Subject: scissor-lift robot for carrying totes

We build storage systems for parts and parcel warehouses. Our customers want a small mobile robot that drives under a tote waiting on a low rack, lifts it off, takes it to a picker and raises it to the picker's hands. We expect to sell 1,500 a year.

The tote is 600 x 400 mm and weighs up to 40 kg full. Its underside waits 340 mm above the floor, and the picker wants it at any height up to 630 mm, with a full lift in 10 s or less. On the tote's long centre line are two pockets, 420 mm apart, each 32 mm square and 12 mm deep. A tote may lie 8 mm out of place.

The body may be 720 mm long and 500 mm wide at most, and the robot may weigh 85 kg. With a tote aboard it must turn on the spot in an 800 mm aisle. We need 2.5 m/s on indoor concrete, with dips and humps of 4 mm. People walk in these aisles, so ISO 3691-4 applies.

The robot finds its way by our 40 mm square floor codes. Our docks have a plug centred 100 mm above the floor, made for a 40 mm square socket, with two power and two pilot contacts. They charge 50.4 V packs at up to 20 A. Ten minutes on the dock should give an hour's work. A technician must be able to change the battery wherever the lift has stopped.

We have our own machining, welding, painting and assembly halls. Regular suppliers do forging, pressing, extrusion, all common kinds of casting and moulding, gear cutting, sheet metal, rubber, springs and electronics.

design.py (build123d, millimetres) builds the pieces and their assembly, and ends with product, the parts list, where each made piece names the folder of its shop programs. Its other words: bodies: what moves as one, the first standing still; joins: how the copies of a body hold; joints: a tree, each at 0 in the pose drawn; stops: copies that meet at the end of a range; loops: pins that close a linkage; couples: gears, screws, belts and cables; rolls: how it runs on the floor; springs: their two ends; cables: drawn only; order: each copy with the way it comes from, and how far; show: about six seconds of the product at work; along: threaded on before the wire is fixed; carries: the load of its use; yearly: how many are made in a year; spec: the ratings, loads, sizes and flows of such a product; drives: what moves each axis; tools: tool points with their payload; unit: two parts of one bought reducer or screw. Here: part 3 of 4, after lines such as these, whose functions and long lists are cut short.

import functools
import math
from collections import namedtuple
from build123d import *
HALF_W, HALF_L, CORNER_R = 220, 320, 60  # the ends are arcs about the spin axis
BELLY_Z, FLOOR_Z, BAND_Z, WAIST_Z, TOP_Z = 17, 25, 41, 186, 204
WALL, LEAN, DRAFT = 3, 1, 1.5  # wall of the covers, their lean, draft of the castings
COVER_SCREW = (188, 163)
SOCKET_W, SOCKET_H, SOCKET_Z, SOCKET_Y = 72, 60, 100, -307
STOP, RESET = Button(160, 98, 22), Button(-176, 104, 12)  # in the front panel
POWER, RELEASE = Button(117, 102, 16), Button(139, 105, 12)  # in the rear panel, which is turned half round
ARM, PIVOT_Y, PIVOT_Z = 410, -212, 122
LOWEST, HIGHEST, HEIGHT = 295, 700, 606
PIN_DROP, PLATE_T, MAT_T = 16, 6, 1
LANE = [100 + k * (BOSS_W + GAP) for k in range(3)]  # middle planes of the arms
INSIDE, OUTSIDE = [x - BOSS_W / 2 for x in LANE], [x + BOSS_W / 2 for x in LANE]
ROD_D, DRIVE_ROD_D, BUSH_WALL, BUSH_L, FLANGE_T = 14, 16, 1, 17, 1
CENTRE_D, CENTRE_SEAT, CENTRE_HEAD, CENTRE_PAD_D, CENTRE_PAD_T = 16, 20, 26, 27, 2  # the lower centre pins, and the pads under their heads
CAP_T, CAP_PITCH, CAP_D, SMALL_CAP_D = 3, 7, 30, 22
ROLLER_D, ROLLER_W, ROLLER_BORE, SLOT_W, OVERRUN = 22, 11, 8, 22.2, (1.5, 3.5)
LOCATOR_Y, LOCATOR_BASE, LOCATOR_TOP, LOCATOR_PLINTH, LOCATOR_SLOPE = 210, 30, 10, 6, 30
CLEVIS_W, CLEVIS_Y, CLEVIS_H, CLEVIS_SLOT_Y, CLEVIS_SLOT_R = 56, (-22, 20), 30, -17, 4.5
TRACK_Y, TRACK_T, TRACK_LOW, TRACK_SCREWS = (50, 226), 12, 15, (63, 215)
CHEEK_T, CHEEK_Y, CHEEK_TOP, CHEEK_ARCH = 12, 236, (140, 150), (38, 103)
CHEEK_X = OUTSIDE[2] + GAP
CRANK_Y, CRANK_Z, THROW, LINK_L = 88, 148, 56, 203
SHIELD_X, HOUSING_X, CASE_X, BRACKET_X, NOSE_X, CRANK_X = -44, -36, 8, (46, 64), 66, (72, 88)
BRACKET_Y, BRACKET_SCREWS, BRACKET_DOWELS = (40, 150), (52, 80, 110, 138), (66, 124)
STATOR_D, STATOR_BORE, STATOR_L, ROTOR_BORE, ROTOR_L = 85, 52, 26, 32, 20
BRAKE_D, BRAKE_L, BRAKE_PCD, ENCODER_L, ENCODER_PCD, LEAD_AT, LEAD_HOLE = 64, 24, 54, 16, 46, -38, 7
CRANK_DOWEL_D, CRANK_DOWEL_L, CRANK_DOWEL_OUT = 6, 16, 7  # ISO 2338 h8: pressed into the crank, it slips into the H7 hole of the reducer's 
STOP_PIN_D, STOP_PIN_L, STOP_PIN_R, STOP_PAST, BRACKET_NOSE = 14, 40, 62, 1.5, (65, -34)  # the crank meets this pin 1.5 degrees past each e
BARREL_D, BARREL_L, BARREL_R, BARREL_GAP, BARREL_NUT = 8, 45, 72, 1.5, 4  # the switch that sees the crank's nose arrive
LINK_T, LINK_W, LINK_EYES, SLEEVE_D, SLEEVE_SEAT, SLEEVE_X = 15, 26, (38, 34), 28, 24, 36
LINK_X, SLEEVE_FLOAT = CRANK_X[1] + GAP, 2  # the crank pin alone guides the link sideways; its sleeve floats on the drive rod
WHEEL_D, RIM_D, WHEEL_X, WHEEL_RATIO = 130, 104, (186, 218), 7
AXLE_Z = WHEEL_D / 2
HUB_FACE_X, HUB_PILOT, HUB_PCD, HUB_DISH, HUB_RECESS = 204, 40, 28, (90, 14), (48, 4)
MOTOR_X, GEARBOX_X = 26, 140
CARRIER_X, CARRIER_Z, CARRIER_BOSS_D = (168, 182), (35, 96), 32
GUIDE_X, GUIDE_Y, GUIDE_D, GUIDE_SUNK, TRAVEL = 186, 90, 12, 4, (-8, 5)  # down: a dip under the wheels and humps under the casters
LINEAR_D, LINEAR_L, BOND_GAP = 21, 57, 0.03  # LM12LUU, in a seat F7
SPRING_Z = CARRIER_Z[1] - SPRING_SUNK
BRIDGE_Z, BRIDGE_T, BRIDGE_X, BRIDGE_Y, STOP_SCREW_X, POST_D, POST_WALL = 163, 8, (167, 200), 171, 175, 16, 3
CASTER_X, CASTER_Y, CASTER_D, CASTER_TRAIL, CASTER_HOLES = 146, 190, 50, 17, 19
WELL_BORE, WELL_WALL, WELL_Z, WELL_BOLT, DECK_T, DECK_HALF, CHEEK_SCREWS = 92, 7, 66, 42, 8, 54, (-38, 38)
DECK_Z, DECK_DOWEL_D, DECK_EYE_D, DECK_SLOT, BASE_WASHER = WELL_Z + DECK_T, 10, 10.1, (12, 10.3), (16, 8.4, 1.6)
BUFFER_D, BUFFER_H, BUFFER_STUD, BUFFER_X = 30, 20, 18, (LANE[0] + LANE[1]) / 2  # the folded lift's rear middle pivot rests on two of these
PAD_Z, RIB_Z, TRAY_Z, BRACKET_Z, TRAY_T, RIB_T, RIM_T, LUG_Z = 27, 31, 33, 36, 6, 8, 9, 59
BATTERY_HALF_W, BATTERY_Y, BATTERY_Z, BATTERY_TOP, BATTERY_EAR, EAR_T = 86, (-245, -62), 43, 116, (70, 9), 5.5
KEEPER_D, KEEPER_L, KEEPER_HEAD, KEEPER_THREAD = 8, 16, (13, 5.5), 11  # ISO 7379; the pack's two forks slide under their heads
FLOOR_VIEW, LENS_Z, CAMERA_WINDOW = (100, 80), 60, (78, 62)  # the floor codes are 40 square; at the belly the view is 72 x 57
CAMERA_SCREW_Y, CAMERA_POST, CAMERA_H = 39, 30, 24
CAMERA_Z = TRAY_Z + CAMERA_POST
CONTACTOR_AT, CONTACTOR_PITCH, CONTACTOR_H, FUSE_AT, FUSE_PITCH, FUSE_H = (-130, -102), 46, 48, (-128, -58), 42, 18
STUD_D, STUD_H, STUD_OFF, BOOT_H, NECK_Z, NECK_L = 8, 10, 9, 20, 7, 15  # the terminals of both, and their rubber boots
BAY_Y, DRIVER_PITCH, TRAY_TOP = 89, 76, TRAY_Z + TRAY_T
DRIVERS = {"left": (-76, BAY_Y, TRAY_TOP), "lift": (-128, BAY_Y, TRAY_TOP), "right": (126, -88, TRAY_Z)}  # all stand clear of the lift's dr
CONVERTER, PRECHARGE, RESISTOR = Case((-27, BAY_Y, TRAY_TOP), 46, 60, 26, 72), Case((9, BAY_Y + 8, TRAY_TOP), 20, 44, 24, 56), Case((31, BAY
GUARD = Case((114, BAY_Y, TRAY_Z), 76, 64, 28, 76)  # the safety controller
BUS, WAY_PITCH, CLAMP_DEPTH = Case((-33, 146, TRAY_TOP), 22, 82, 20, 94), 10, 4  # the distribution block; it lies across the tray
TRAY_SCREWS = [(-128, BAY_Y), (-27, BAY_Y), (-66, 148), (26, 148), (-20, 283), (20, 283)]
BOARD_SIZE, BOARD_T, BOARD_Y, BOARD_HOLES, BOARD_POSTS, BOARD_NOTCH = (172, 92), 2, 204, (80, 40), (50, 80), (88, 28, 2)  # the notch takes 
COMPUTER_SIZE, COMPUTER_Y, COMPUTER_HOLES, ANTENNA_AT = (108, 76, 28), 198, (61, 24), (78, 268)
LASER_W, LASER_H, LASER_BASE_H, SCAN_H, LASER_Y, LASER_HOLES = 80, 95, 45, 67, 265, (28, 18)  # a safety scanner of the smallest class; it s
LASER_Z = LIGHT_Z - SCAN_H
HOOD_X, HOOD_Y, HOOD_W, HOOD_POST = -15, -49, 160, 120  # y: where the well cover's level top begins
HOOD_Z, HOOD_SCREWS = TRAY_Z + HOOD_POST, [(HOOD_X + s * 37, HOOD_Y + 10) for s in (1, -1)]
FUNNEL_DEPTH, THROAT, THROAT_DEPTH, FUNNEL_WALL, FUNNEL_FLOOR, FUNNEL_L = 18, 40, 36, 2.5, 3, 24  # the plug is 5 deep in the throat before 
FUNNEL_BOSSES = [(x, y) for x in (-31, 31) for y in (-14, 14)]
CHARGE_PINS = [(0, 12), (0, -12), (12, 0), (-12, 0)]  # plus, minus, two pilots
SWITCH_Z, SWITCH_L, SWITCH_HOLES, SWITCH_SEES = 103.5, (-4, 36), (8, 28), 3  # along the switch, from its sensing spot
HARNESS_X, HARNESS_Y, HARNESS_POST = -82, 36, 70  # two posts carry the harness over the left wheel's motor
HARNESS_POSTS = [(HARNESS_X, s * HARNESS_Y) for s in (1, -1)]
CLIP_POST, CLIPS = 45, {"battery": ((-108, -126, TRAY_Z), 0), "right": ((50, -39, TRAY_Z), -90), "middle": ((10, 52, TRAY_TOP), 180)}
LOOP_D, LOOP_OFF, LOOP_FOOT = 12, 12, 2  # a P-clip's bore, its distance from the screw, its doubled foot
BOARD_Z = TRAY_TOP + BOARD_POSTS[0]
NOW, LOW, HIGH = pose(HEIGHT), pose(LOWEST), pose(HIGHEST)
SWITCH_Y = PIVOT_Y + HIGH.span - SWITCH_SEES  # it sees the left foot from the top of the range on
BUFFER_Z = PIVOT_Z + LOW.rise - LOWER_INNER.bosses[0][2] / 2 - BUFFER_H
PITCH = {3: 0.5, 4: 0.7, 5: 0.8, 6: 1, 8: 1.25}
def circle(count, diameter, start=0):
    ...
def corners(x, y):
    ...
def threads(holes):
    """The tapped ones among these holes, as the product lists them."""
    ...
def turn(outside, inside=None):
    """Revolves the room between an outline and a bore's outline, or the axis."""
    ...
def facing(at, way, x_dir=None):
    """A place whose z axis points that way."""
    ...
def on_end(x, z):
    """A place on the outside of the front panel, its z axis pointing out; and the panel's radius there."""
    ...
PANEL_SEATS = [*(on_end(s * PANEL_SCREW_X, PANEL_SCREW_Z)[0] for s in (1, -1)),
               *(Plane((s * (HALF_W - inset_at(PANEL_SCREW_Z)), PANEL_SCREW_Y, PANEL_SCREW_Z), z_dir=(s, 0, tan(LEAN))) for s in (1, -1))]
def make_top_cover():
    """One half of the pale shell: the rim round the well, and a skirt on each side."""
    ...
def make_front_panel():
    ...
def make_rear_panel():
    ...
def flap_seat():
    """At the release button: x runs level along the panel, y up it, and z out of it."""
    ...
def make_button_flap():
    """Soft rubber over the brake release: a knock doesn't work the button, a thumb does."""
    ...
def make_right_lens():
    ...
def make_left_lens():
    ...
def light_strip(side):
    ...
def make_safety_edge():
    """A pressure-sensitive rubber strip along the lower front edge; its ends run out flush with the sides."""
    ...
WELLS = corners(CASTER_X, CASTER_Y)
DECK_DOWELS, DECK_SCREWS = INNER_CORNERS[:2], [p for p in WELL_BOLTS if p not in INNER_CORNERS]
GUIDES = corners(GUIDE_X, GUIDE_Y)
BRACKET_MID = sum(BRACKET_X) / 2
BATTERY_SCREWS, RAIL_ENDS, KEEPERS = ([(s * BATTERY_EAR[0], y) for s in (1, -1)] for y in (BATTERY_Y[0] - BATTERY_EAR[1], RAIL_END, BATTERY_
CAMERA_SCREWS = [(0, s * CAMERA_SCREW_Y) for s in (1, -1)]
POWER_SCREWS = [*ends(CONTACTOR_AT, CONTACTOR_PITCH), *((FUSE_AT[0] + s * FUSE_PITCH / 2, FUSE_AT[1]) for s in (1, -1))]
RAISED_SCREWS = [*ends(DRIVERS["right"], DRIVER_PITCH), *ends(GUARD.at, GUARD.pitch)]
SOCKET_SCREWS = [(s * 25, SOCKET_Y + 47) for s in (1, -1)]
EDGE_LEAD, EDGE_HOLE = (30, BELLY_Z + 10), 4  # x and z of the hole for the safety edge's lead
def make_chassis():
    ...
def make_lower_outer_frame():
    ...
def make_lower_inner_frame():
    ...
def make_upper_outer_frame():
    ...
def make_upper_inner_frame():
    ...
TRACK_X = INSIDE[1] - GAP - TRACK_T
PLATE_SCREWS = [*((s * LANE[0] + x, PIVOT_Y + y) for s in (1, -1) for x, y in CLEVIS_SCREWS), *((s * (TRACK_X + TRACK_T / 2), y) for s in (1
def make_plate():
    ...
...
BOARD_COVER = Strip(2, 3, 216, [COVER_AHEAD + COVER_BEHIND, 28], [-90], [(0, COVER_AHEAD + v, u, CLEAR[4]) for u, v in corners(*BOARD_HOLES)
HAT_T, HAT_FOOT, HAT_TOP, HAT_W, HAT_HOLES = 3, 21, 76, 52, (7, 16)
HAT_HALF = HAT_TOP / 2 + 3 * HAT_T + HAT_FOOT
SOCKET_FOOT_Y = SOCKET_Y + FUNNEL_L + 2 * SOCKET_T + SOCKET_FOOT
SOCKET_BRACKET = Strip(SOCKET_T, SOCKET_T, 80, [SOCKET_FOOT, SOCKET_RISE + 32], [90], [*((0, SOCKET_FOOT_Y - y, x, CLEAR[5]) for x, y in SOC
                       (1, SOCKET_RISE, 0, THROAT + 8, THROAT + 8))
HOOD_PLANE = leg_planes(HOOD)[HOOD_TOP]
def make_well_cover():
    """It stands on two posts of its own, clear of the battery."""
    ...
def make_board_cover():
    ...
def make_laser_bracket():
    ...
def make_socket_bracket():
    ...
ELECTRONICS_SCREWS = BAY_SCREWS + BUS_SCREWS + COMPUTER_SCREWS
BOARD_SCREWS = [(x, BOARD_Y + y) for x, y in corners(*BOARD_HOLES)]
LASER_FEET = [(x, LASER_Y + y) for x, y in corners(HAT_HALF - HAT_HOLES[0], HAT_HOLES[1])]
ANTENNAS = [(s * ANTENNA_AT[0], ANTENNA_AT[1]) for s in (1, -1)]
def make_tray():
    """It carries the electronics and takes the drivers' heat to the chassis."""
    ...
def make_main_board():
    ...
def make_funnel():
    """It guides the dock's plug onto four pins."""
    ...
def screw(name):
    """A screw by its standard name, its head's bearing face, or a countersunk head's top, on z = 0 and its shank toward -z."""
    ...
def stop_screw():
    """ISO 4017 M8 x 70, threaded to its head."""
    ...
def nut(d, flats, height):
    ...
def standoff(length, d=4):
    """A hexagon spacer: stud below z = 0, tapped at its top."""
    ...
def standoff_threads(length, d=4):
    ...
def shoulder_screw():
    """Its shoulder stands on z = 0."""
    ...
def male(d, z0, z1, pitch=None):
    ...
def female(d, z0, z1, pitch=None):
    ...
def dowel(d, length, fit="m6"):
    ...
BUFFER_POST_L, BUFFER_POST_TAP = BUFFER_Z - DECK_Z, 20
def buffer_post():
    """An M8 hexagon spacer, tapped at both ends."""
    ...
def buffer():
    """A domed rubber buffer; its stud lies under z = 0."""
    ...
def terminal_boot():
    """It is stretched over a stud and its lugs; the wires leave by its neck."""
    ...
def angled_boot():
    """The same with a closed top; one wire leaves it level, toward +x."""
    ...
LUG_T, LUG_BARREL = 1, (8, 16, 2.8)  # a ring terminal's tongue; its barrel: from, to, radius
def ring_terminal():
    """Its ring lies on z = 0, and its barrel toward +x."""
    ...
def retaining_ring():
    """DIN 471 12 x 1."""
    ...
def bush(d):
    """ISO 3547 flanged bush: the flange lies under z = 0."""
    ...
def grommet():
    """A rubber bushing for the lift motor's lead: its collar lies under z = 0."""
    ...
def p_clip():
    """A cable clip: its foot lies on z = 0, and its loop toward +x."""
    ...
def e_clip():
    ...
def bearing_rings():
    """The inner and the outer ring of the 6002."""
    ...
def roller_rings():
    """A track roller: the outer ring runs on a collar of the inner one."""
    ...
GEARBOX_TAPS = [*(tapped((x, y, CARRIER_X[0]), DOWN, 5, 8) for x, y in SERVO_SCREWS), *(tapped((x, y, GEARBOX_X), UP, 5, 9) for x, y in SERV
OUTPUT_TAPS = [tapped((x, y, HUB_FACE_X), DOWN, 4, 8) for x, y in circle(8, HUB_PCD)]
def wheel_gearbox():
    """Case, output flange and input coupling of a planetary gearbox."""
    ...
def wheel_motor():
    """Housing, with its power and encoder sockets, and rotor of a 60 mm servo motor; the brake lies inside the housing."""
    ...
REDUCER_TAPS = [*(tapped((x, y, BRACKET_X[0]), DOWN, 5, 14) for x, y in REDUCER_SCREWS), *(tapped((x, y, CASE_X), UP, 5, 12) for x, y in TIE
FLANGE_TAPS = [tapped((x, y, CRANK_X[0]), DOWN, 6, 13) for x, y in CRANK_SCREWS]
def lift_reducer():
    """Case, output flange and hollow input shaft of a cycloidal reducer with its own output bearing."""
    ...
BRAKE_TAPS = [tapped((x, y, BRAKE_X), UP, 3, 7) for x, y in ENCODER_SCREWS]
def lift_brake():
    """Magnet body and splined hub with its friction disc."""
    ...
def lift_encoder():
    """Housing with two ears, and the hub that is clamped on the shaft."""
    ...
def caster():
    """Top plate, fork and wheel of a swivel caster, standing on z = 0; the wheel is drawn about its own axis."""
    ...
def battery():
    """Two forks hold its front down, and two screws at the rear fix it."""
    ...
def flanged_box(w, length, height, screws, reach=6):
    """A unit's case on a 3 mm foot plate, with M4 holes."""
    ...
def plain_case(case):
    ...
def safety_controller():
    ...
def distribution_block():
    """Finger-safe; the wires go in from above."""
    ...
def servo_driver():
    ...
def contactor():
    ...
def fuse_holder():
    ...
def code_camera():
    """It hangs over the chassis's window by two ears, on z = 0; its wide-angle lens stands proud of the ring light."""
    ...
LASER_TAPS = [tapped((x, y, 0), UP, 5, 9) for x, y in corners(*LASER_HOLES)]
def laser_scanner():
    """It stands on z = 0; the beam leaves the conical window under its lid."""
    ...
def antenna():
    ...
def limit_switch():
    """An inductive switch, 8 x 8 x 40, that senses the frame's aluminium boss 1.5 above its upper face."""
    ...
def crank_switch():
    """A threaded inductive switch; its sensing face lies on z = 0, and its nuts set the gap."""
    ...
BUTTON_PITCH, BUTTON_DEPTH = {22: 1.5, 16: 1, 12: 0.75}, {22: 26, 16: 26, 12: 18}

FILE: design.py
def push_button(d):
    """A panel button: bezel above z = 0, threaded barrel and socket below. The stop button has a mushroom head."""
    head = [(14, 0), (14, 4), (9, 5), (9, 10), (15, 11), (15, 16), (12, 19), (6, 20.5)] if d == STOP.d else [(d / 2 + 1.5, 0), (d / 2 + 1.5, 1), (d / 2 - 1, 2), (d / 2 - 2, 2), (d / 2 - 2, 3)]
    with BuildPart() as part:
        turn([(d / 2 - 2, -BUTTON_DEPTH[d]), (d / 2 - 2, -16), (d / 2, -16), (d / 2, 0), *head])
    return part.part


# ================================================================ places
SIDES = (1, -1)  # right, left
HALVES = (Rot(Z=0), Rot(Z=180))  # right and left, or front and rear
FRONT_Y, CENTRE_Y = PIVOT_Y + NOW.span, PIVOT_Y + NOW.span / 2
BASE, MID_REAR, TOP_REAR = ((PIVOT_Y, PIVOT_Z + k * NOW.rise) for k in range(3))
FOOT, MID_FRONT, TOP_FRONT = ((FRONT_Y, PIVOT_Z + k * NOW.rise) for k in range(3))
LOWER_CENTRE, UPPER_CENTRE = ((CENTRE_Y, PIVOT_Z + k * NOW.rise) for k in (0.5, 1.5))
PLATE_Z = HEIGHT - MAT_T - PLATE_T
CLEVIS_OUT, CLEVIS_IN, BASE_PIN_X = LANE[0] + CLEVIS_W / 2, LANE[0] - CLEVIS_W / 2, CHEEK_X + CHEEK_T + CAP_T


def pin(side, x, at, way=1):
    """On a scissor axis (y, z), x from the middle, looking outward or inward."""
    return facing((side * x, *at), (side * way, 0, 0), (0, 1, 0))


def pair(x, at, way=1):
    return [pin(side, x, at, way) for side in SIDES]


def on_plan(points, z):
    return [Pos(x, y, z) for x, y in points]


def from_below(points, z):
    return [Pos(x, y, z) * Rot(X=180) for x, y in points]

def within(places, offsets):
    return [place * offset for place in places for offset in offsets]


def seat_of(button, half):
    return half * on_end(button.x, button.z)[0].location


def nut_of(button, half):
    """Its corners bear on the panel's hollow side."""
    return seat_of(button, half) * Pos(Z=-WALL - (button.d / 2 + 3.5) ** 2 / (2 * on_end(button.x, button.z)[1])) * Rot(X=180)


LIFT = pin(1, 0, (CRANK_Y, CRANK_Z))
CRANK = LIFT * Rot(Z=NOW.crank)
AXLES = [half * pin(1, 0, (0, AXLE_Z)) for half in HALVES]
DECKS = [Pos(x, y) * HALVES[x < 0] for x, y in WELLS]
CASTERS = on_plan(WELLS, 0)
CHEEKS = [pin(1, x, (0, 0)) for x in (CHEEK_X, -CHEEK_X - CHEEK_T)]
ROLLER_AXLES = [*pair(INSIDE[2] - CAP_T, FOOT), *pair(OUTSIDE[1] + CAP_T, TOP_FRONT, -1)]
CAPS = [*pair(OUTSIDE[1], UPPER_CENTRE), *pair(CENTRE_PIN_X + CENTRE_PIN_L, LOWER_CENTRE), *pair(OUTSIDE[1], NOW.rod), pin(1, CRANK_X[0] + CRANK_PIN_L, NOW.pin)]
SMALL_CAPS = [*pair(OUTSIDE[1], MID_REAR), *pair(CLEVIS_OUT, TOP_REAR), *pair(CLEVIS_IN, TOP_REAR, -1), *pair(BASE_PIN_X - BASE_PIN_L, BASE, -1)]
BUSHES = [*pair(OUTSIDE[2], BASE, -1), *(p for at in (MID_REAR, TOP_REAR, UPPER_CENTRE, MID_FRONT) for p in pair(OUTSIDE[0], at, -1))]
LINK_BUSHES = [pin(1, SLEEVE_X, NOW.rod), pin(1, SLEEVE_X + SLEEVE_L, NOW.rod, -1), pin(1, LINK_X, NOW.pin)]
POSTS = corners(*POST_AT)
PLATE_BOLTS = [p for p in DECK_SCREWS if p not in POSTS]
BUFFERS = [(s * BUFFER_X, PIVOT_Y) for s in SIDES]
COVER_POSTS = corners(*COVER_SCREW)
FUNNEL = facing((0, SOCKET_Y, SOCKET_Z), (0, 1, 0), (1, 0, 0))
# Behind the funnel's floor, on each pin's shoulder: washer, ring terminal, wave washer and nut. The lowest terminal points aside, the others up.
CHARGE_STACKS = [FUNNEL * Pos(x, y, THROAT_DEPTH + KNURL_L) * Rot(Z=0 if y > 0 else -90) for x, y in CHARGE_PINS]
SWITCH = pin(1, -CHEEK_X, (SWITCH_Y, SWITCH_Z))
BARREL = LIFT * Pos(*BARREL_AT)
STUDS = {f"{name} {end}": (x + s * STUD_OFF, y, PAD_Z + height) for name, (x, y), height in (("fuse", FUSE_AT, FUSE_H), ("contactor", CONTACTOR_AT, CONTACTOR_H)) for end, s in (("right", 1), ("left", -1))}
LASER = Pos(0, LASER_Y, LASER_Z)
BUTTONS = {"Stop": (STOP, HALVES[0]), "Reset": (RESET, HALVES[0]), "Power": (POWER, HALVES[1]), "Release": (RELEASE, HALVES[1])}
BOARD_COVER_Z = BOARD_Z + BOARD_T + BOARD_POSTS[1]
HARNESS_Z = TRAY_Z + HARNESS_POST
P_CLIPS = within(on_plan(HARNESS_POSTS, HARNESS_Z), (Rot(Z=180), Pos(Z=LOOP_FOOT)))  # power outboard, signals inboard
SINGLE_CLIPS = {name: Pos(at) * Pos(Z=CLIP_POST) * Rot(Z=way) for name, (at, way) in CLIPS.items()}
STRAIGHT_ON, TURNED_BACK = Rot(Z=90), Rot(Z=-90)  # a strip that runs forward, or rearward

if __name__ == "__main__":
    cheek, deck, carrier, guide_rod, spring, bridge, post = make_cheek(), make_caster_plate(), make_carrier(), make_guide_rod(), make_spring(), make_bridge(), make_bridge_post()
    hub, tyre, top_cover, clevis, track, locator = make_hub(), make_tyre(), make_top_cover(), make_clevis(), make_top_track(), make_tote_locator()
    rod, cap, small_cap, axle, charge_pin = make_scissor_rod(), make_cap(), make_small_cap(), make_roller_axle(), make_charge_pin()
    base_pin, centre_pin, clevis_pin = make_base_pin(), make_centre_pin(), make_clevis_pin()
    gear_case, gear_output, gear_input = wheel_gearbox()
    motor_housing, motor_rotor = wheel_motor()
    reducer_case, reducer_output, reducer_input = lift_reducer()
    brake_body, brake_hub = lift_brake()
    encoder_housing, encoder_hub = lift_encoder()
    caster_top, caster_fork, caster_wheel = caster()
    roller_core, roller = roller_rings()
    inner_ring, outer_ring = bearing_rings()
    scissor_bush, link_bush, clip, driver, aerial, boot = bush(ROD_D), bush(DRIVE_ROD_D), e_clip(), servo_driver(), antenna(), terminal_boot()
    linear_bearing, washer, charge_nut, bracket_dowel = tube(LINEAR_D, GUIDE_D + 0.02, LINEAR_L), tube(18, 6.4, 1.6), nut(5, 8, 4.7), dowel(6, 20)
    centre_bush, deck_dowel, cheek_dowel, rest_post, rest, switch_nut = bush(CENTRE_D), dowel(DECK_DOWEL_D, 20), dowel(6, 16), buffer_post(), buffer(), nut(BARREL_D, 13, BARREL_NUT)
    charge_washer, charge_terminal, wave_washer = tube(10, 5.3, 1), ring_terminal(), tube(10, 5.3, 0.5)
    cover_post, lower_post, upper_post = standoff(TOP_Z - WALL - BRIDGE_Z - BRIDGE_T), standoff(BOARD_POSTS[0]), standoff(BOARD_POSTS[1])
    harness_post, harness_clip, clip_post, camera_post, hood_post = standoff(HARNESS_POST), p_clip(), standoff(CLIP_POST), standoff(CAMERA_POST), standoff(HOOD_POST, 5)
    keeper, side_boot, base_washer = shoulder_screw(), angled_boot(), tube(*BASE_WASHER)
    assembly = Compound(children=[
        Location() * make_chassis(),  # Chassis-1
        Location() * make_safety_edge(),  # Safety edge-1
        facing((EDGE_LEAD[0], HALF_L - 3, EDGE_LEAD[1]), (0, -1, 0)) * tube(EDGE_HOLE + 0.1, 2.6, RIM_T + 1),  # Lead sleeve-1
        *[half * top_cover for half in HALVES],  # Top cover
        HALVES[0] * make_front_panel(),  # Front panel-1
        HALVES[1] * make_rear_panel(),  # Rear panel-1
        Location() * make_right_lens(),  # Right lens-1
        Location() * make_left_lens(),  # Left lens-1
        Location() * light_strip(1),  # Right light strip-1
        Location() * light_strip(-1),  # Left light strip-1
        *[place * screw("ISO7380 M5x10") for place in within(HALVES, [seat.location for seat in PANEL_SEATS])],  # Panel screw
        *[place * cover_post for place in on_plan(COVER_POSTS, BRIDGE_Z + BRIDGE_T)],  # Cover post
        *[place * screw("ISO7380 M4x10") for place in on_plan(COVER_POSTS, TOP_Z)],  # Cover screw
        seat_of(*BUTTONS["Stop"]) * push_button(STOP.d),  # Stop button-1
        nut_of(*BUTTONS["Stop"]) * nut(STOP.d, STOP.d + 5, 4),  # Stop nut-1
        seat_of(*BUTTONS["Power"]) * push_button(POWER.d),  # Power button-1
        nut_of(*BUTTONS["Power"]) * nut(POWER.d, POWER.d + 3, 3),  # Power nut-1
        *[seat_of(*BUTTONS[name]) * push_button(RESET.d) for name in ("Reset", "Release")],  # Small button
        *[nut_of(*BUTTONS[name]) * nut(RESET.d, RESET.d + 3, 3) for name in ("Reset", "Release")],  # Small nut
        HALVES[1] * flap_seat() * make_button_flap(),  # Button flap-1

        *[place * Pos(Z=WELL_Z) * deck for place in DECKS],  # Caster plate
        *[place * caster_top for place in CASTERS],  # Caster top
        *[place * caster_fork for place in CASTERS],  # Caster fork
        *[place * pin(1, 0, (-CASTER_TRAIL, CASTER_D / 2)) * caster_wheel for place in CASTERS],  # Caster wheel
        *[place * screw("ISO4762 M5x10") for place in within(CASTERS, from_below(corners(CASTER_HOLES, CASTER_HOLES), WELL_Z - 3))],  # Caster screw
        *[place * base_washer for place in on_plan(PLATE_BOLTS, DECK_Z)],  # Base washer
        *[place * screw("ISO4762 M8x25") for place in on_plan(PLATE_BOLTS, DECK_Z + BASE_WASHER[2])],  # Base screw
        *[place * deck_dowel for place in on_plan(DECK_DOWELS, DECK_Z - 20)],  # Base dowel
        *[place * cheek for place in CHEEKS],  # Cheek
        *[place * screw("ISO10642 M6x20") for place in within(DECKS, from_below([(CHEEK_OFF, y) for y in CHEEK_SCREWS], WELL_Z))],  # Cheek screw
        *[place * Pos(CHEEK_OFF, 0, DECK_Z - 6) * cheek_dowel for place in DECKS],  # Cheek dowel
        *[place * base_pin for place in pair(BASE_PIN_X, BASE, -1)],  # Base pin
        SWITCH * limit_switch(),  # Limit switch-1
        *[SWITCH * place * screw("ISO4762 M3x16") for place in on_plan([(along, 0) for along in SWITCH_HOLES], 8)],  # Switch screw
        *[place * rest_post for place in on_plan(BUFFERS, DECK_Z)],  # Buffer post
        *[place * screw("ISO10642 M8x20") for place in from_below(BUFFERS, WELL_Z)],  # Buffer screw
        *[place * rest for place in on_plan(BUFFERS, BUFFER_Z)],  # Buffer

        *[place * guide_rod for place in on_plan(GUIDES, PAD_Z - GUIDE_SUNK)],  # Guide rod
        *[place * screw("ISO10642 M6x16") for place in from_below(GUIDES, BELLY_Z)],  # Rod foot screw
        *[place * screw("ISO4762 M6x16") for place in on_plan(GUIDES, BRIDGE_Z + BRIDGE_T)],  # Rod head screw
        *[place * spring for place in on_plan(GUIDES, SPRING_Z)],  # Spring
        *[place * post for place in on_plan(POSTS, DECK_Z)],  # Bridge post
        *[half * Pos(Z=BRIDGE_Z) * bridge for half in HALVES],  # Bridge
        *[place * screw("ISO4762 M8x120") for place in on_plan(POSTS, BRIDGE_Z + BRIDGE_T)],  # Post screw
        *[half * Pos(STOP_SCREW_X, 0, BRIDGE_Z + BRIDGE_T) * stop_screw() for half in HALVES],  # Stop screw
        *[half * Pos(Z=CARRIER_Z[0]) * carrier for half in HALVES],  # Carrier
        *[place * linear_bearing for place in on_plan(GUIDES, SPRING_Z - LINEAR_L)],  # Linear bearing
        *[place * gear_case for place in AXLES],  # Wheel gearbox case
        *[place * gear_output for place in AXLES],  # Wheel gearbox output
        *[place * gear_input for place in AXLES],  # Wheel gearbox input
        *[place * screw("ISO4762 M5x20") for place in within(AXLES, on_plan(SERVO_SCREWS, CARRIER_X[1]))],  # Gearbox screw
        *[place * motor_housing for place in AXLES],  # Wheel motor stator
        *[place * motor_rotor for place in AXLES],  # Wheel motor rotor
        *[place * screw("ISO4762 M5x14") for place in within(AXLES, from_below(SERVO_SCREWS, GEARBOX_X - 7))],  # Motor screw
        *[place * Pos(Z=WHEEL_X[0]) * hub for place in AXLES],  # Hub
        *[place * Pos(Z=WHEEL_X[0]) * tyre for place in AXLES],  # Tyre
        *[place * screw("ISO4762 M4x16") for place in within(AXLES, on_plan(circle(8, HUB_PCD), WHEEL_X[1] - HUB_RECESS[1]))],  # Wheel screw

        LIFT * Pos(Z=BRACKET_X[0]) * make_actuator_bracket(),  # Actuator bracket-1
        *[place * screw("ISO10642 M8x35") for place in from_below([(BRACKET_MID, y) for y in BRACKET_SCREWS], BELLY_Z)],  # Bracket screw
        *[Pos(BRACKET_MID, y, BRACKET_Z - 11) * bracket_dowel for y in BRACKET_DOWELS],  # Bracket dowel
        LIFT * Pos(*STOP_PIN_AT, BRACKET_X[0]) * dowel(STOP_PIN_D, STOP_PIN_L),  # Stop pin-1
        BARREL * Pos(Z=CRANK_X[0] - BARREL_GAP) * crank_switch(),  # Crank switch-1
        *[BARREL * Pos(Z=x) * switch_nut for x in (BRACKET_X[0] - BARREL_NUT, BRACKET_X[1])],  # Switch nut
        LIFT * reducer_case,  # Lift reducer case-1
        CRANK * reducer_output,  # Lift reducer output-1
        LIFT * reducer_input,  # Lift reducer input-1
        *[LIFT * place * screw("ISO4762 M5x30") for place in on_plan(REDUCER_SCREWS, BRACKET_X[1])],  # Reducer screw
        LIFT * Pos(Z=HOUSING_X) * make_motor_housing(),  # Motor housing-1
        LIFT * Pos(Z=-STATOR_L) * tube(STATOR_D - 0.04, STATOR_BORE, STATOR_L),  # Lift stator-1
        LIFT * Pos(Z=ROTOR_X) * tube(STATOR_BORE - 1, ROTOR_BORE, ROTOR_L),  # Lift rotor-1
        LIFT * Pos(Z=SHAFT_X) * make_rotor_shaft(),  # Rotor shaft-1
        LIFT * Pos(Z=INPUT_KEY.x) * key_shape(INPUT_KEY),  # Input key-1
        LIFT * Pos(Z=BRAKE_KEY.x) * key_shape(BRAKE_KEY),  # Brake key-1
        LIFT * Pos(Z=BEARING_X) * inner_ring,  # Motor bearing inner-1
        LIFT * Pos(Z=BEARING_X) * outer_ring,  # Motor bearing outer-1
        LIFT * Pos(Z=SHIELD_X) * make_end_shield(),  # End shield-1
        LIFT * Pos(0, LEAD_AT, SHIELD_X) * grommet(),  # Grommet-1
        *[LIFT * place * screw("ISO4762 M5x60") for place in from_below(TIE_SCREWS, SHIELD_X)],  # Tie screw
        LIFT * brake_body,  # Brake body-1
        LIFT * brake_hub,  # Brake hub-1
        LIFT * Pos(Z=SHAFT_X + RING_AT + 0.05) * retaining_ring(),  # Brake ring-1
        *[LIFT * place * screw("ISO4762 M4x35") for place in from_below(BRAKE_SCREWS, BRAKE_X)],  # Brake screw
        LIFT * encoder_housing,  # Encoder housing-1
        LIFT * encoder_hub,  # Encoder hub-1
        *[LIFT * place * screw("ISO4762 M3x8") for place in from_below(ENCODER_SCREWS, BRAKE_X - 2)],  # Encoder screw
        CRANK * Pos(Z=CRANK_X[0]) * make_crank(),  # Crank-1
        CRANK * Pos(*CRANK_DOWEL, CRANK_X[0] - CRANK_DOWEL_OUT) * dowel(CRANK_DOWEL_D, CRANK_DOWEL_L, "h8"),  # Crank dowel-1
        *[CRANK * place * screw("ISO4762 M6x20") for place in on_plan(CRANK_SCREWS, CRANK_X[1] - 6.5)],  # Crank screw
        pin(1, CRANK_X[0], NOW.pin) * make_crank_pin(),  # Crank pin-1
        pin(1, LINK_X, NOW.rod) * Rot(Z=NOW.link) * make_link(),  # Link-1
        pin(1, SLEEVE_X, NOW.rod) * make_link_sleeve(),  # Link sleeve-1
        *[place * link_bush for place in LINK_BUSHES],  # Link bush

        Location((0, *BASE), (NOW.angle, 0, 0)) * make_lower_outer_frame(),  # Lower outer frame-1
        Location((0, *MID_REAR), (-NOW.angle, 180, 0)) * make_lower_inner_frame(),  # Lower inner frame-1
        Location((0, *MID_REAR), (NOW.angle, 0, 0)) * make_upper_outer_frame(),  # Upper outer frame-1
        Location((0, *TOP_REAR), (-NOW.angle, 0, 0)) * make_upper_inner_frame(),  # Upper inner frame-1
        *[place * scissor_bush for place in BUSHES],  # Bush
        *[place * centre_bush for place in pair(INSIDE[2], LOWER_CENTRE)],  # Centre bush
        *[place * centre_pin for place in pair(CENTRE_PIN_X, LOWER_CENTRE)],  # Centre pin
        *[pin(1, -OUTSIDE[1], at) * rod for at in (MID_REAR, UPPER_CENTRE)],  # Scissor rod
        pin(1, -OUTSIDE[1], MID_FRONT) * make_front_rod(),  # Front rod-1
        pin(1, -OUTSIDE[1], NOW.rod) * make_drive_rod(),  # Drive rod-1
        *[place * washer for place in pair(OUTSIDE[1], MID_FRONT)],  # Rod washer
        *[place * screw("ISO4762 M6x12") for place in pair(OUTSIDE[1] + 1.6, MID_FRONT)],  # Rod screw
        *[place * cap for place in CAPS],  # Cap
        *[place * small_cap for place in SMALL_CAPS],  # Small cap
        *[place * screw("ISO10642 M3x10") for place in within(CAPS + SMALL_CAPS, on_plan(CAP_SCREWS, CAP_T))],  # Cap screw
        *[place * axle for place in ROLLER_AXLES],  # Roller axle
        *[place * Pos(Z=CLIP_AT - ROLLER_W) * roller_core for place in ROLLER_AXLES],  # Roller core
        *[place * Pos(Z=CLIP_AT - ROLLER_W) * roller for place in ROLLER_AXLES],  # Roller
        *[place * Pos(Z=CLIP_AT + 0.025) * clip for place in ROLLER_AXLES],  # Roller clip

        *[Location((s * LANE[0], PIVOT_Y, PLATE_Z), (0, 180, 0)) * clevis for s in SIDES],  # Clevis
        *[place * clevis_pin for place in pair(CLEVIS_IN, TOP_REAR)],  # Clevis pin
        *[pin(1, x, (0, TOP_FRONT[1])) * track for x in (TRACK_X, -TRACK_X - TRACK_T)],  # Top track
        Pos(Z=PLATE_Z) * make_plate(),  # Plate-1
        *[place * screw("ISO10642 M5x16") for place in on_plan(PLATE_SCREWS, PLATE_Z + PLATE_T)],  # Plate screw
        Pos(Z=PLATE_Z + PLATE_T) * make_mat(),  # Mat-1
        *[Pos(0, s * LOCATOR_Y, PLATE_Z + PLATE_T) * locator for s in SIDES],  # Tote locator
        *[Pos(0, s * LOCATOR_Y, PLATE_Z + PLATE_T + LOCATOR_H) * screw("ISO10642 M4x16") for s in SIDES],  # Locator screw

        Pos(Z=BATTERY_Z) * battery(),  # Battery-1
        *[place * keeper for place in on_plan(KEEPERS, TRAY_Z)],  # Shoulder screw
        *[place * screw("ISO4762 M6x16") for place in on_plan(BATTERY_SCREWS, BATTERY_Z + EAR_T)],  # Battery screw
        *[place * hood_post for place in on_plan(HOOD_SCREWS, TRAY_Z)],  # Well cover post
        Pos(HOOD_X, HOOD_Y, HOOD_Z) * STRAIGHT_ON * HOOD_PLANE.location.inverse() * make_well_cover(),  # Well cover-1
        *[place * screw("ISO10642 M5x12") for place in on_plan(HOOD_SCREWS, HOOD_Z + HOOD.t)],  # Well cover screw
        *[place * camera_post for place in on_plan(CAMERA_SCREWS, TRAY_Z)],  # Camera post
        Pos(Z=CAMERA_Z) * code_camera(),  # Code camera-1
        Pos(*CONTACTOR_AT, PAD_Z) * contactor(),  # Contactor-1
        Pos(*FUSE_AT, PAD_Z) * fuse_holder(),  # Fuse-1
        *[Pos(STUDS[f"fuse {end}"]) * boot for end in ("right", "left")],  # Terminal boot
        *[Pos(STUDS[f"contactor {end}"]) * STRAIGHT_ON * side_boot for end in ("right", "left")],  # Angled boot
        Pos(GUARD.at) * safety_controller(),  # Safety controller-1
        *[place * screw("ISO4762 M4x10") for place in on_plan(CAMERA_SCREWS, CAMERA_Z + 3) + on_plan(POWER_SCREWS, PAD_Z + 3) + on_plan(RAISED_SCREWS, TRAY_Z + 3)],  # Unit screw
        FUNNEL * make_funnel(),  # Funnel-1
        *[FUNNEL * Pos(x, y, THROAT_DEPTH - CHARGE_PIN_STEPS[0][1] - CHARGE_PIN_STEPS[1][1]) * charge_pin for x, y in CHARGE_PINS],  # Charge pin
        *[place * charge_washer for place in CHARGE_STACKS],  # Charge washer
        *[place * Pos(Z=1) * charge_terminal for place in CHARGE_STACKS],  # Charge terminal
        *[place * Pos(Z=1 + LUG_T) * wave_washer for place in CHARGE_STACKS],  # Wave washer
        *[place * Pos(Z=1.5 + LUG_T) * charge_nut for place in CHARGE_STACKS],  # Charge nut
        Pos(0, SOCKET_FOOT_Y, PAD_Z) * TURNED_BACK * make_socket_bracket(),  # Socket bracket-1
        *[FUNNEL * place * screw("TAPPING 3.5x13") for place in on_plan(FUNNEL_BOSSES, FUNNEL_L + SOCKET_BRACKET.t)],  # Funnel screw
        *[place * screw("ISO4762 M5x12") for place in on_plan(SOCKET_SCREWS, PAD_Z + SOCKET_BRACKET.t)],  # Socket screw
        Pos(Z=TRAY_Z) * make_tray(),  # Tray-1
        *[place * screw("ISO10642 M4x12") for place in on_plan(TRAY_SCREWS, TRAY_TOP)],  # Tray screw
        *[Pos(at) * driver for at in DRIVERS.values()],  # Servo driver
        Pos(CONVERTER.at) * plain_case(CONVERTER),  # Converter-1
        Pos(PRECHARGE.at) * plain_case(PRECHARGE),  # Precharge relay-1
        Pos(RESISTOR.at) * plain_case(RESISTOR),  # Brake resistor-1
        Pos(BUS.at) * distribution_block(),  # Distribution block-1
        Pos(0, COMPUTER_Y, TRAY_TOP) * flanged_box(*COMPUTER_SIZE, corners(*COMPUTER_HOLES)),  # Computer-1
        *[place * screw("ISO4762 M4x10") for place in on_plan(ELECTRONICS_SCREWS, TRAY_TOP + 3)],  # Electronics screw
        Pos(-HAT_HALF, LASER_Y, TRAY_TOP) * make_laser_bracket(),  # Laser bracket-1
        *[place * screw("ISO7380 M4x10") for place in on_plan(LASER_FEET, TRAY_TOP + HAT_T)],  # Laser foot screw
        LASER * laser_scanner(),  # Laser scanner-1
        *[LASER * place * screw("ISO4762 M5x10") for place in from_below(corners(*LASER_HOLES), -HAT_T)],  # Laser screw
        *[place * aerial for place in on_plan(ANTENNAS, TRAY_TOP)],  # Antenna
        *[place * lower_post for place in on_plan(BOARD_SCREWS, TRAY_TOP)],  # Board post
        Pos(0, BOARD_Y, BOARD_Z) * make_main_board(),  # Main board-1
        *[place * upper_post for place in on_plan(BOARD_SCREWS, BOARD_Z + BOARD_T)],  # Board cover post
        Pos(0, BOARD_Y + COVER_AHEAD, BOARD_COVER_Z) * TURNED_BACK * make_board_cover(),  # Board cover-1

        *[place * screw("ISO7380 M4x8") for place in on_plan(BOARD_SCREWS, BOARD_COVER_Z + BOARD_COVER.t)],  # Board cover screw
        *[place * harness_post for place in on_plan(HARNESS_POSTS, TRAY_Z)],  # Harness post
        *[Pos(at) * clip_post for at, _ in CLIPS.values()],  # Clip post
        *[place * harness_clip for place in [*P_CLIPS, *SINGLE_CLIPS.values()]],  # Harness clip
        *[place * screw("ISO7380 M4x10") for place in on_plan(HARNESS_POSTS, HARNESS_Z + 2 * LOOP_FOOT) + within(SINGLE_CLIPS.values(), [Pos(Z=LOOP_FOOT)])],  # Harness screw
    ])


# ================================================================ the product
def n(piece, *numbers):
    """Copies by their numbers; a pair (first, last) is a run."""
    return [f"{piece}-{k}" for item in numbers for k in (range(item[0], item[1] + 1) if isinstance(item, tuple) else [item])]


def share(piece, each, k):
    """The k-th lot of a piece that comes so many to a lot."""
    return n(piece, (each * (k - 1) + 1, each * k))


def caps(*numbers):
    """Caps with their screws; the small ones count on from the large."""
    return [c for k in numbers for c in (f"Cap-{k}" if k <= len(CAPS) else f"Small cap-{k - len(CAPS)}", *share("Cap screw", 2, k))]


def made(name, material, finish, **more):
    return {name: {"folder": name.lower().replace(" ", "_"), "material": material, "finish": finish, **more}}


def bought(name, what, finish, grams=None, **more):
    return {name: {"bought": what, "finish": finish, **({"grams": grams} if grams else {}), **more}}


def unit(what, *parts):
    """The parts (name, finish, grams, tapped holes) of one bought unit."""
    return {name: {"bought": what, "finish": finish, "grams": grams, **({"threads": threads(taps[0])} if taps else {})} for name, finish, grams, *taps in parts}


def button(name, nut_name, what, d, finish, grams):
    pitch = BUTTON_PITCH[d]
    return {**bought(name, what, finish, grams, threads=[male(d, 0, -16, pitch)]), **bought(nut_name, f"panel nut M{d} x {pitch}", "nickel", round(d * d / 80), threads=[female(d, 0, 3, pitch)])}


CAST_ALLOY, STEEL, PLATE_STEEL, PIN_STEEL, FREE_STEEL, ALLOY, SHEET = ("aluminium A356", "mild steel S235", "structural steel S355", "alloy steel 42CrMo4",
                                                                       "free-cutting steel 11SMnPb30", "aluminium 6061-T6", "steel DC01")
GREY, DARK, BRIGHT, BLACK = "#a9b3b0 paint", "#55595c paint", "zinc steel", "blackened steel"
# The frames are used as cast.
# Every machine screw and standoff that goes into metal takes threadlocker, which the joins do not list
SCREWS = {"Caster screw": "ISO4762 M5x10", "Base screw": "ISO4762 M8x25", "Base washer": "ISO7089 M8", "Cheek screw": "ISO10642 M6x20",
          "Switch screw": "ISO4762 M3x16", "Rod foot screw": "ISO10642 M6x16", "Rod head screw": "ISO4762 M6x16", "Post screw": "ISO4762 M8x120", "Stop screw": "ISO4017 M8x70",
          "Gearbox screw": "ISO4762 M5x20", "Motor screw": "ISO4762 M5x14", "Bracket screw": "ISO10642 M8x35", "Reducer screw": "ISO4762 M5x30", "Tie screw": "ISO4762 M5x60",
          "Brake screw": "ISO4762 M4x35", "Encoder screw": "ISO4762 M3x8", "Crank screw": "ISO4762 M6x20", "Plate screw": "ISO10642 M5x16",
          "Battery screw": "ISO4762 M6x16", "Well cover screw": "ISO10642 M5x12", "Unit screw": "ISO4762 M4x10", "Funnel screw": "TAPPING 3.5x13", "Socket screw": "ISO4762 M5x12",
          "Tray screw": "ISO10642 M4x12", "Electronics screw": "ISO4762 M4x10", "Laser foot screw": "ISO7380 M4x10", "Laser screw": "ISO4762 M5x10", "Board cover screw": "ISO7380 M4x8",
          "Harness screw": "ISO7380 M4x10", "Charge nut": "ISO4032 M5", "Roller clip": "DIN6799 6", "Bracket dowel": "ISO2338 6x20", "Crank dowel": "ISO2338 6x16",
          "Base dowel": "ISO2338 10x20", "Cheek dowel": "ISO2338 6x16", "Stop pin": "ISO2338 14x40", "Buffer screw": "ISO10642 M8x20", "Switch nut": "ISO4035 M8x1",
          "Charge washer": "ISO7089 M5", "Wave washer": "DIN137 M5"}
BLACK_SCREWS = {"Wheel screw": "ISO4762 M4x16", "Rod screw": "ISO4762 M6x12", "Cap screw": "ISO10642 M3x10"}
BRIGHT_SCREWS = {"Panel screw": "ISO7380 M5x10", "Cover screw": "ISO7380 M4x10", "Locator screw": "ISO10642 M4x16"}

PIECES = {
    **made("Chassis", "cast iron", "#c3c8ca paint"), **made("Top cover", "PC-ABS", "#d9dddd plastic"),
    **made("Front panel", "PC-ABS", "#1d2022 plastic"), **made("Rear panel", "PC-ABS", "#1d2022 plastic"),
    **made("Right lens", "PC", "#9aa6ff plastic"), **made("Left lens", "PC", "#9aa6ff plastic"),
    **made("Caster plate", STEEL, BRIGHT), **made("Cheek", PLATE_STEEL, DARK), **made("Base pin", PIN_STEEL, BLACK),
    **made("Guide rod", "hardened shaft steel", "steel"), **made("Spring", "spring steel", BLACK), **made("Bridge post", STEEL, BRIGHT), **made("Bridge", STEEL, BRIGHT),
    **made("Carrier", ALLOY, "aluminium"), **made("Hub", ALLOY, "aluminium"), **made("Tyre", "rubber NR", "#3a3a3c rubber"),
    **made("Actuator bracket", PLATE_STEEL, BLACK), **made("Motor housing", ALLOY, "#3b3e42 paint"), **made("End shield", ALLOY, "aluminium"), **made("Rotor shaft", PIN_STEEL, "steel"),
    **made("Crank", PLATE_STEEL, BLACK), **made("Crank pin", PIN_STEEL, BLACK), **made("Link", PLATE_STEEL, BLACK), **made("Link sleeve", FREE_STEEL, BLACK),
    **made("Lower outer frame", CAST_ALLOY, GREY), **made("Lower inner frame", CAST_ALLOY, GREY), **made("Upper outer frame", CAST_ALLOY, GREY), **made("Upper inner frame", CAST_ALLOY, GREY),
    **made("Centre pin", PIN_STEEL, BLACK), **made("Scissor rod", PIN_STEEL, "chrome"), **made("Front rod", PIN_STEEL, "chrome"), **made("Drive rod", PIN_STEEL, "chrome"),
    **made("Cap", FREE_STEEL, BRIGHT), **made("Small cap", FREE_STEEL, BRIGHT), **made("Roller axle", PIN_STEEL, BRIGHT),
    **made("Clevis", ALLOY, "aluminium"), **made("Clevis pin", PIN_STEEL, BLACK), **made("Top track", PLATE_STEEL, BLACK),
    **made("Plate", ALLOY, "aluminium"), **made("Mat", "rubber NBR", "#78847a rubber"), **made("Tote locator", ALLOY, "aluminium"),
    **made("Well cover", "aluminium 5052-H32", "#6c7070 paint"), **made("Board cover", STEEL, "#6c7070 paint"), **made("Laser bracket", SHEET, BRIGHT), **made("Socket bracket", STEEL, BRIGHT),
    **made("Funnel", "PC-ABS V0", "#26292b plastic"), **made("Charge pin", "brass C360", "nickel", threads=[male(5, CHARGE_PIN_L, CHARGE_PIN_L - CHARGE_PIN_STEPS[-1][1] + 2 * PITCH[5])]), **made("Tray", ALLOY, "aluminium"), **made("Main board", "FR4", "green plastic"),
    **made("Button flap", "rubber NBR", "#4a4d4f rubber"),
    **{name: {"bought": what} for name, what in SCREWS.items()}, **{name: {"bought": what, "finish": finish} for finish, lot in ((BLACK, BLACK_SCREWS), (BRIGHT, BRIGHT_SCREWS)) for name, what in lot.items()},
    **unit("planetary gearbox 7:1, size 60, flange output, sealed", ("Wheel gearbox case", "aluminium", 600, GEARBOX_TAPS), ("Wheel gearbox output", "steel", 290, OUTPUT_TAPS), ("Wheel gearbox input", "steel", 80)),
    **unit("servo motor 48 V 400 W, 1.27 Nm, 3000 rpm, 60 mm flange, with safety sine-cosine encoder and spring-applied brake 24 V 7 W, held open at 12 V, 1.3 Nm", ("Wheel motor stator", "black paint", 1300), ("Wheel motor rotor", "steel", 330)),
    **unit("cycloidal reducer 119:1, size 110, 122 Nm, sealed, with output bearing", ("Lift reducer case", "#3b3e42 paint", 2100, REDUCER_TAPS), ("Lift reducer output", "steel", 1450, FLANGE_TAPS), ("Lift reducer input", "steel", 100)),
    **unit("frameless torque motor 85 x 26, 48 V 150 W, 1.4 Nm", ("Lift stator", "copper", 480), ("Lift rotor", "steel", 170)),
    **unit("spring-applied brake 24 V 8 W, 2 Nm", ("Brake body", "steel", 400, BRAKE_TAPS), ("Brake hub", "steel", 50)),
    **unit("multi-turn absolute encoder 5 V, 6 mm clamp hub", ("Encoder housing", "aluminium", 35), ("Encoder hub", "steel", 10)),
    **unit("swivel caster 50 x 20, polyurethane, 80 kg", ("Caster top", BRIGHT, 130), ("Caster fork", BRIGHT, 110), ("Caster wheel", "dark grey rubber", 70)),
    **unit("track roller bearing 8 x 22 x 11, sealed", ("Roller core", "steel", 7), ("Roller", "steel", 16)),
    "Motor bearing inner": {"bought": "BEARING 6002"}, "Motor bearing outer": {"bought": "BEARING 6002"},
    **bought("Bush", "flanged bush ISO 3547 14 x 16 x 17, PTFE-lined bronze", "bronze", 8), **bought("Link bush", "flanged bush ISO 3547 16 x 18 x 17, PTFE-lined bronze", "bronze", 9),
    **bought("Centre bush", "flanged bush ISO 3547 16 x 18 x 17, PTFE-lined bronze", "bronze", 9), **bought("Brake ring", "retaining ring DIN 471 12 x 1", BLACK, 0.6, flexible=True),
    **bought("Buffer", "domed rubber buffer 30 x 20, stud M8 x 18", "black rubber", 28, material="rubber", threads=[male(8, 0, -BUFFER_STUD)]),
    **bought("Buffer post", "hexagon spacer M8 x 90, tapped at both ends", BRIGHT, 88, threads=[female(8, 0, BUFFER_POST_TAP), female(8, BUFFER_POST_L, BUFFER_POST_L - BUFFER_POST_TAP)]),
    **bought("Terminal boot", "insulating terminal boot for an M8 stud", "red rubber", 3, material="rubber"), **bought("Charge terminal", "insulated crimp ring terminal M5", "nickel", 2),
    **bought("Angled boot", "right-angle insulating terminal boot for an M8 stud", "red rubber", 3, material="rubber"),
    **bought("Distribution block", "distribution terminal block 80 V 57 A, three bars, 16 clamps of 6 mm2 at 10 mm pitch", "grey plastic", 110),
    **bought("Shoulder screw", "shoulder screw ISO 7379 8 x 16, thread M6", BLACK, 14, threads=[male(6, 0, -KEEPER_THREAD)]),
    **bought("Linear bearing", "linear ball bearing LM12LUU", "steel", 80), **bought("Rod washer", "large washer ISO 7093 M6", BRIGHT, 3),
    **bought("Input key", "parallel key DIN 6885 A 5 x 5 x 14", "steel", 3), **bought("Brake key", "parallel key DIN 6885 A 4 x 4 x 10", "steel", 1),
    **bought("Cover post", "hexagon standoff M4 x 30", BRIGHT, 9, threads=standoff_threads(TOP_Z - WALL - BRIDGE_Z - BRIDGE_T)),
    **bought("Board post", "hexagon standoff M4 x 50", BRIGHT, 16, threads=standoff_threads(BOARD_POSTS[0])),
    **bought("Board cover post", "hexagon standoff M4 x 80", BRIGHT, 25, threads=standoff_threads(BOARD_POSTS[1])),
    **bought("Camera post", "hexagon standoff M4 x 30", BRIGHT, 9, threads=standoff_threads(CAMERA_POST)), **bought("Clip post", "hexagon standoff M4 x 45", BRIGHT, 14, threads=standoff_threads(CLIP_POST)),
    **bought("Well cover post", "hexagon standoff M5 x 120", BRIGHT, 52, threads=standoff_threads(HOOD_POST, 5)),
    **bought("Harness post", "hexagon standoff M4 x 70", BRIGHT, 22, threads=standoff_threads(HARNESS_POST)), **bought("Harness clip", "nylon P-clip 12 mm", "black plastic", 1),
    **bought("Grommet", "rubber grommet 4 x 7", "black rubber", 1, material="rubber"), **bought("Lead sleeve", "silicone sleeve 2.5 x 4", "black rubber", material="silicone"),
    **bought("Battery", "lithium-ion battery pack 50.4 V 12 Ah in its case, with protection board, thermistor, CAN, output switch and fused charge switch", "#4a4e52 paint", 5000),
    **bought("Servo driver", "servo driver 20-70 V, 15 A, 30 A peak, CAN, 24 V logic supply, two-channel safe torque off, quick-stop input, encoder feed-through, chopper, dynamic braking", "black paint", 220), **bought("Computer", "navigation computer 24 V 15 W, with Wi-Fi", "aluminium", 420),
    **bought("Contactor", "DC contactor 80 V 100 A, coil 24 V 3 W, with mirror contact", "black plastic", 190), **bought("Fuse", "fuse 40 A 70 V in its holder", "black plastic", 40),
    **bought("Safety controller", "safety controller 24 V 5 W, PL d: speed and ramp monitor for two encoders, two-channel inputs, field-select, torque-off and two-pole brake outputs 2 A (the wheels' fall to 12 V once open), CAN", "yellow plastic", 240),
    **bought("Precharge relay", "precharge relay with resistor 47 ohm, 80 V, fused, coil 24 V 1 W", "black plastic", 45), **bought("Brake resistor", "aluminium-clad brake resistor 5 ohm 50 W", "aluminium", 40),
    **bought("Converter", "DC-DC converter 36-75 V to 24 V 100 W, fused input", "aluminium", 180), **bought("Code camera", f"floor code camera with ring light, 5 V 3 W, view {FLOOR_VIEW[0]} x {FLOOR_VIEW[1]} at {LENS_Z} mm, global shutter, 100 frames a second", "black paint", 160),
    **bought("Laser scanner", "safety laser scanner 80 x 80 x 95, 24 V 6 W, protective range 5 m, 60 ms, switched field sets, two OSSD outputs", "black plastic", 800, threads=threads(LASER_TAPS)),
    **bought("Antenna", "Wi-Fi stud antenna", "black plastic", 20, threads=[male(4, 0, -5)]), **bought("Limit switch", "inductive proximity switch 24 V, NPN, 4 mm on all metals", "black plastic", 10),
    **bought("Crank switch", "inductive proximity switch M8 x 1, 24 V, PNP, 2 mm", "nickel", 12, threads=[male(BARREL_D, 0, -BARREL_L, 1)]),
    **bought("Safety edge", "safety edge, self-adhesive rubber strip, two break circuits", "black rubber", 40),
    **bought("Right light strip", "LED strip 24 V 2 W, blue, self-adhesive", "white plastic", 5), **bought("Left light strip", "LED strip 24 V 2 W, blue, self-adhesive", "white plastic", 5),
    **button("Stop button", "Stop nut", "emergency stop switch 22 mm, two break contacts, 24 V 3 A", STOP.d, "red plastic", 35),
    **button("Power button", "Power nut", "latching push button 16 mm, 24 V 2 A", POWER.d, "stainless steel", 14),
    **button("Small button", "Small nut", "push button 12 mm, two make contacts, 24 V 2 A", RESET.d, "stainless steel", 7),
}

HAND = {1: "right", 2: "left"}
CORNER = {1: "front right", 2: "rear right", 3: "front left", 4: "rear left"}
ROLLERS = {1: "right foot", 2: "left foot", 3: "right top", 4: "left top"}
ROLLER_SET = lambda *numbers: [c for piece in ("Roller axle", "Roller core", "Roller clip") for c in n(piece, *numbers)]
BODIES = {
    "chassis": ["Chassis-1"],
    **{f"{hand} carrier": [*n("Carrier", k), *share("Linear bearing", 2, k), *n("Wheel gearbox case", k), *share("Gearbox screw", 4, k), *n("Wheel motor stator", k), *share("Motor screw", 4, k)] for k, hand in HAND.items()},
    **{f"{hand} wheel": [*n("Hub", k), *n("Tyre", k), *n("Wheel gearbox output", k), *share("Wheel screw", 8, k)] for k, hand in HAND.items()},
    **{f"{hand} rotor": [*n("Wheel motor rotor", k), *n("Wheel gearbox input", k)] for k, hand in HAND.items()},
    **{f"{corner} fork": n("Caster fork", k) for k, corner in CORNER.items()}, **{f"{corner} caster": n("Caster wheel", k) for k, corner in CORNER.items()},
    "lift rotor": ["Rotor shaft-1", "Lift rotor-1", "Lift reducer input-1", "Input key-1", "Brake key-1", "Motor bearing inner-1", "Brake hub-1", "Brake ring-1", "Encoder hub-1"],
    "crank": ["Crank-1", "Lift reducer output-1", "Crank dowel-1", *n("Crank screw", (1, 6)), "Crank pin-1", *caps(7)],
    "link": ["Link-1", "Link sleeve-1", *n("Link bush", (1, 3))],
    "lower outer": ["Lower outer frame-1", *n("Bush", 1, 2), *n("Centre bush", 1, 2), "Front rod-1", *n("Rod washer", 1, 2), *n("Rod screw", 1, 2)],
    "lower inner": ["Lower inner frame-1", *n("Bush", 3, 4), *n("Centre pin", 1, 2), "Drive rod-1", *caps(3, 4, 5, 6), *ROLLER_SET(1, 2)],
    "upper outer": ["Upper outer frame-1", *n("Scissor rod", 1, 2), *caps(1, 2, 8, 9), *ROLLER_SET(3, 4)],
    "upper inner": ["Upper inner frame-1", *n("Bush", (5, 10))],
    "plate": ["Plate-1", "Mat-1", *n("Clevis", 1, 2), *n("Clevis pin", 1, 2), *caps(10, 11, 12, 13), *n("Top track", 1, 2), *n("Plate screw", (1, len(PLATE_SCREWS))), *n("Tote locator", 1, 2), *n("Locator screw", 1, 2)],
    **{f"{name} roller": n("Roller", k) for k, name in ROLLERS.items()},
}
FRAMES = ["Lower outer frame-1"] * 2 + ["Lower inner frame-1"] * 2 + ["Upper inner frame-1"] * 6
JOINS = [
    *([bush_copy, frame, "press"] for bush_copy, frame in zip(n("Bush", (1, 10)), FRAMES)), *([f"Centre bush-{k}", "Lower outer frame-1", "press"] for k in HAND),
    *([bush_copy, seat, "press"] for bush_copy, seat in zip(n("Link bush", (1, 3)), ("Link sleeve-1", "Link sleeve-1", "Link-1"))),
    *([f"Centre pin-{k}", "Lower inner frame-1", "press"] for k in HAND), *([f"Base pin-{k}", f"Cheek-{k}", "press"] for k in HAND),
    *([f"Roller axle-{k}", "Lower inner frame-1" if k < 3 else "Upper outer frame-1", "press"] for k in ROLLERS),
    *([f"Tyre-{k}", f"Hub-{k}", "overmould"] for k in HAND),
    *([dowel_copy, "Chassis-1", "press"] for dowel_copy in n("Bracket dowel", 1, 2) + n("Base dowel", 1, 2)), *([f"Cheek dowel-{k}", f"Cheek-{(k + 1) // 2}", "press"] for k in CORNER),
    ["Stop pin-1", "Actuator bracket-1", "press"], *([f"Charge pin-{k}", "Funnel-1", "press"] for k in CORNER),  # knurled
    *([f"Terminal boot-{k}", "Fuse-1", "press"] for k in HAND), *([f"Angled boot-{k}", "Contactor-1", "press"] for k in HAND),
    ["Link sleeve-1", "Link-1", "press"], ["Crank pin-1", "Crank-1", "press"], ["Crank dowel-1", "Crank-1", "press"],
    ["Lift stator-1", "Motor housing-1", "glue"], ["Lift rotor-1", "Rotor shaft-1", "glue"],  # retaining compound, as frameless motors are fitted
    *([f"Linear bearing-{k}", f"Carrier-{(k + 1) // 2}", "glue"] for k in CORNER),  # the same: a press fit would close their races
    ["Motor bearing inner-1", "Rotor shaft-1", "press"], ["Motor bearing outer-1", "End shield-1", "press"], ["Encoder hub-1", "Rotor shaft-1", "clamp"],
    ["Input key-1", "Rotor shaft-1", "press"], ["Brake key-1", "Rotor shaft-1", "press"],
    ["Grommet-1", "End shield-1", "press"], ["Lead sleeve-1", "Chassis-1", "press"],
    ["Mat-1", "Plate-1", "glue"], ["Safety edge-1", "Chassis-1", "glue"], ["Button flap-1", "Rear panel-1", "glue"],
    *([f"{hand} lens-1", "Front panel-1", "glue"] for hand in ("Right", "Left")), *([f"{hand} light strip-1", f"{hand} lens-1", "glue"] for hand in ("Right", "Left")),
]

X, Y, Z = [1, 0, 0], [0, 1, 0], [0, 0, 1]
minus = lambda way: [-v for v in way]
outward = lambda k: X if k % 2 else minus(X)
inward = lambda k: minus(outward(k))
stroke = lambda field, factor=1: sorted(round(factor * (getattr(p, field) - getattr(NOW, field)), 2) for p in (LOW, HIGH))


def hinge(name, on, moves, at, axis=X, **more):
    return {"name": name, "type": "hinge", "on": on, "moves": moves, "at": list(at), "axis": axis, **more}


ROLLER_AT = {k: (place * Pos(Z=CLIP_AT - ROLLER_W / 2)).position for k, place in zip(ROLLERS, ROLLER_AXLES)}
JOINTS = [
    *({"name": f"{hand} suspension", "type": "slide", "on": "chassis", "moves": f"{hand} carrier", "at": [s * GUIDE_X, GUIDE_Y, AXLE_Z], "axis": Z, "range": list(TRAVEL), "holds_by": "load"}
      for s, hand in zip(SIDES, HAND.values())),  # the springs press each wheel onto the floor, into its dips and over its humps
    *(hinge(f"{hand} wheel", f"{hand} carrier", f"{hand} wheel", (s * HUB_FACE_X, 0, AXLE_Z), minus(X)) for s, hand in zip(SIDES, HAND.values())),
    *(hinge(f"{hand} rotor", f"{hand} carrier", f"{hand} rotor", (s * GEARBOX_X, 0, AXLE_Z), minus(X)) for s, hand in zip(SIDES, HAND.values())),
    *(hinge(f"{corner} swivel", "chassis", f"{corner} fork", (x, y, WELL_Z - 9), Z) for corner, (x, y) in zip(CORNER.values(), WELLS)),
    *(hinge(f"{corner} caster", f"{corner} fork", f"{corner} caster", (x, y - CASTER_TRAIL, CASTER_D / 2), minus(X)) for corner, (x, y) in zip(CORNER.values(), WELLS)),
    hinge("lift", "chassis", "crank", (BRACKET_MID, CRANK_Y, CRANK_Z), minus(X), range=stroke("crank", -1)),
    hinge("lift rotor", "chassis", "lift rotor", (0, CRANK_Y, CRANK_Z), minus(X)),
    hinge("crank pin", "crank", "link", (LINK_X + LINK_T / 2, *NOW.pin)),
    hinge("base pivot", "chassis", "lower outer", (LANE[2], *BASE)),
    hinge("lower centre", "lower outer", "lower inner", (LANE[2], *LOWER_CENTRE)),
    hinge("middle rear", "lower inner", "upper outer", (LANE[0], *MID_REAR)),
    hinge("middle front", "lower outer", "upper inner", (LANE[0], *MID_FRONT)),
    hinge("plate pivot", "upper inner", "plate", (LANE[0], *TOP_REAR)),
    *({"name": f"{name} slide", "type": "slide", "on": "chassis" if k < 3 else "plate", "moves": f"{name} roller", "at": list(ROLLER_AT[k]), "axis": Y, "range": stroke("span")} for k, name in ROLLERS.items()),
]
LOOPS = [
    {"between": ["link", "lower inner"], "at": [LINK_X + LINK_T / 2, *NOW.rod], "axis": X},
    {"between": ["upper outer", "upper inner"], "at": [LANE[0], *UPPER_CENTRE], "axis": X},
    *({"between": [f"{name} roller", "lower inner" if k < 3 else "upper outer"], "at": list(ROLLER_AT[k]), "axis": X} for k, name in ROLLERS.items()),
]


def put(*copies, way=Z, travel=60):
    return {"put": [c for item in copies for c in ([item] if isinstance(item, str) else item)], "from": list(way), "travel": travel}


def first(*copies):
    return {"put": list(copies)}


def group(name, *steps):
    return {"group": name, "steps": list(steps)}


def both(piece, *numbers, way=outward, travel=60):
    """One step for each copy; odd numbers are on the right."""
    return [put(f"{piece}-{k}", way=way(k), travel=travel) for k in numbers]


def capped(*numbers, way=outward):
    """Caps, then their screws; the first is on the right."""
    return [put(part, way=way(i + 1), travel=20) for i, k in enumerate(numbers) for part in (caps(k)[:1], caps(k)[1:])]


def rollers_on(*numbers, way):
    """Axles pressed in from one side, rollers from the other, clips from the rear."""
    return [step for k in numbers for step in (put(f"Roller axle-{k}", way=minus(way(k)), travel=40), put(f"Roller core-{k}", f"Roller-{k}", way=way(k), travel=20), put(f"Roller clip-{k}", way=minus(Y), travel=15))]


def fitted(name, copy, nut_copy):
    way = seat_of(*BUTTONS[name]).z_axis.direction
    return [put(copy, way=way, travel=40), put(nut_copy, way=-way, travel=40)]


def drive_unit(k):
    out, back = outward(k), inward(k)
    return [group(f"wheel {k}", first(f"Hub-{k}"), put(f"Tyre-{k}", way=out)),
            group(f"drive {k}", first(f"Carrier-{k}"), put(share("Linear bearing", 2, k), travel=70),
                  put(*(f"Wheel gearbox {part}-{k}" for part in ("case", "output", "input")), way=back), put(share("Gearbox screw", 4, k), way=out),
                  put(f"Wheel motor stator-{k}", f"Wheel motor rotor-{k}", way=back), put(share("Motor screw", 4, k), way=back, travel=20),
                  put(f"@wheel {k}", way=out), put(share("Wheel screw", 8, k), way=out))]
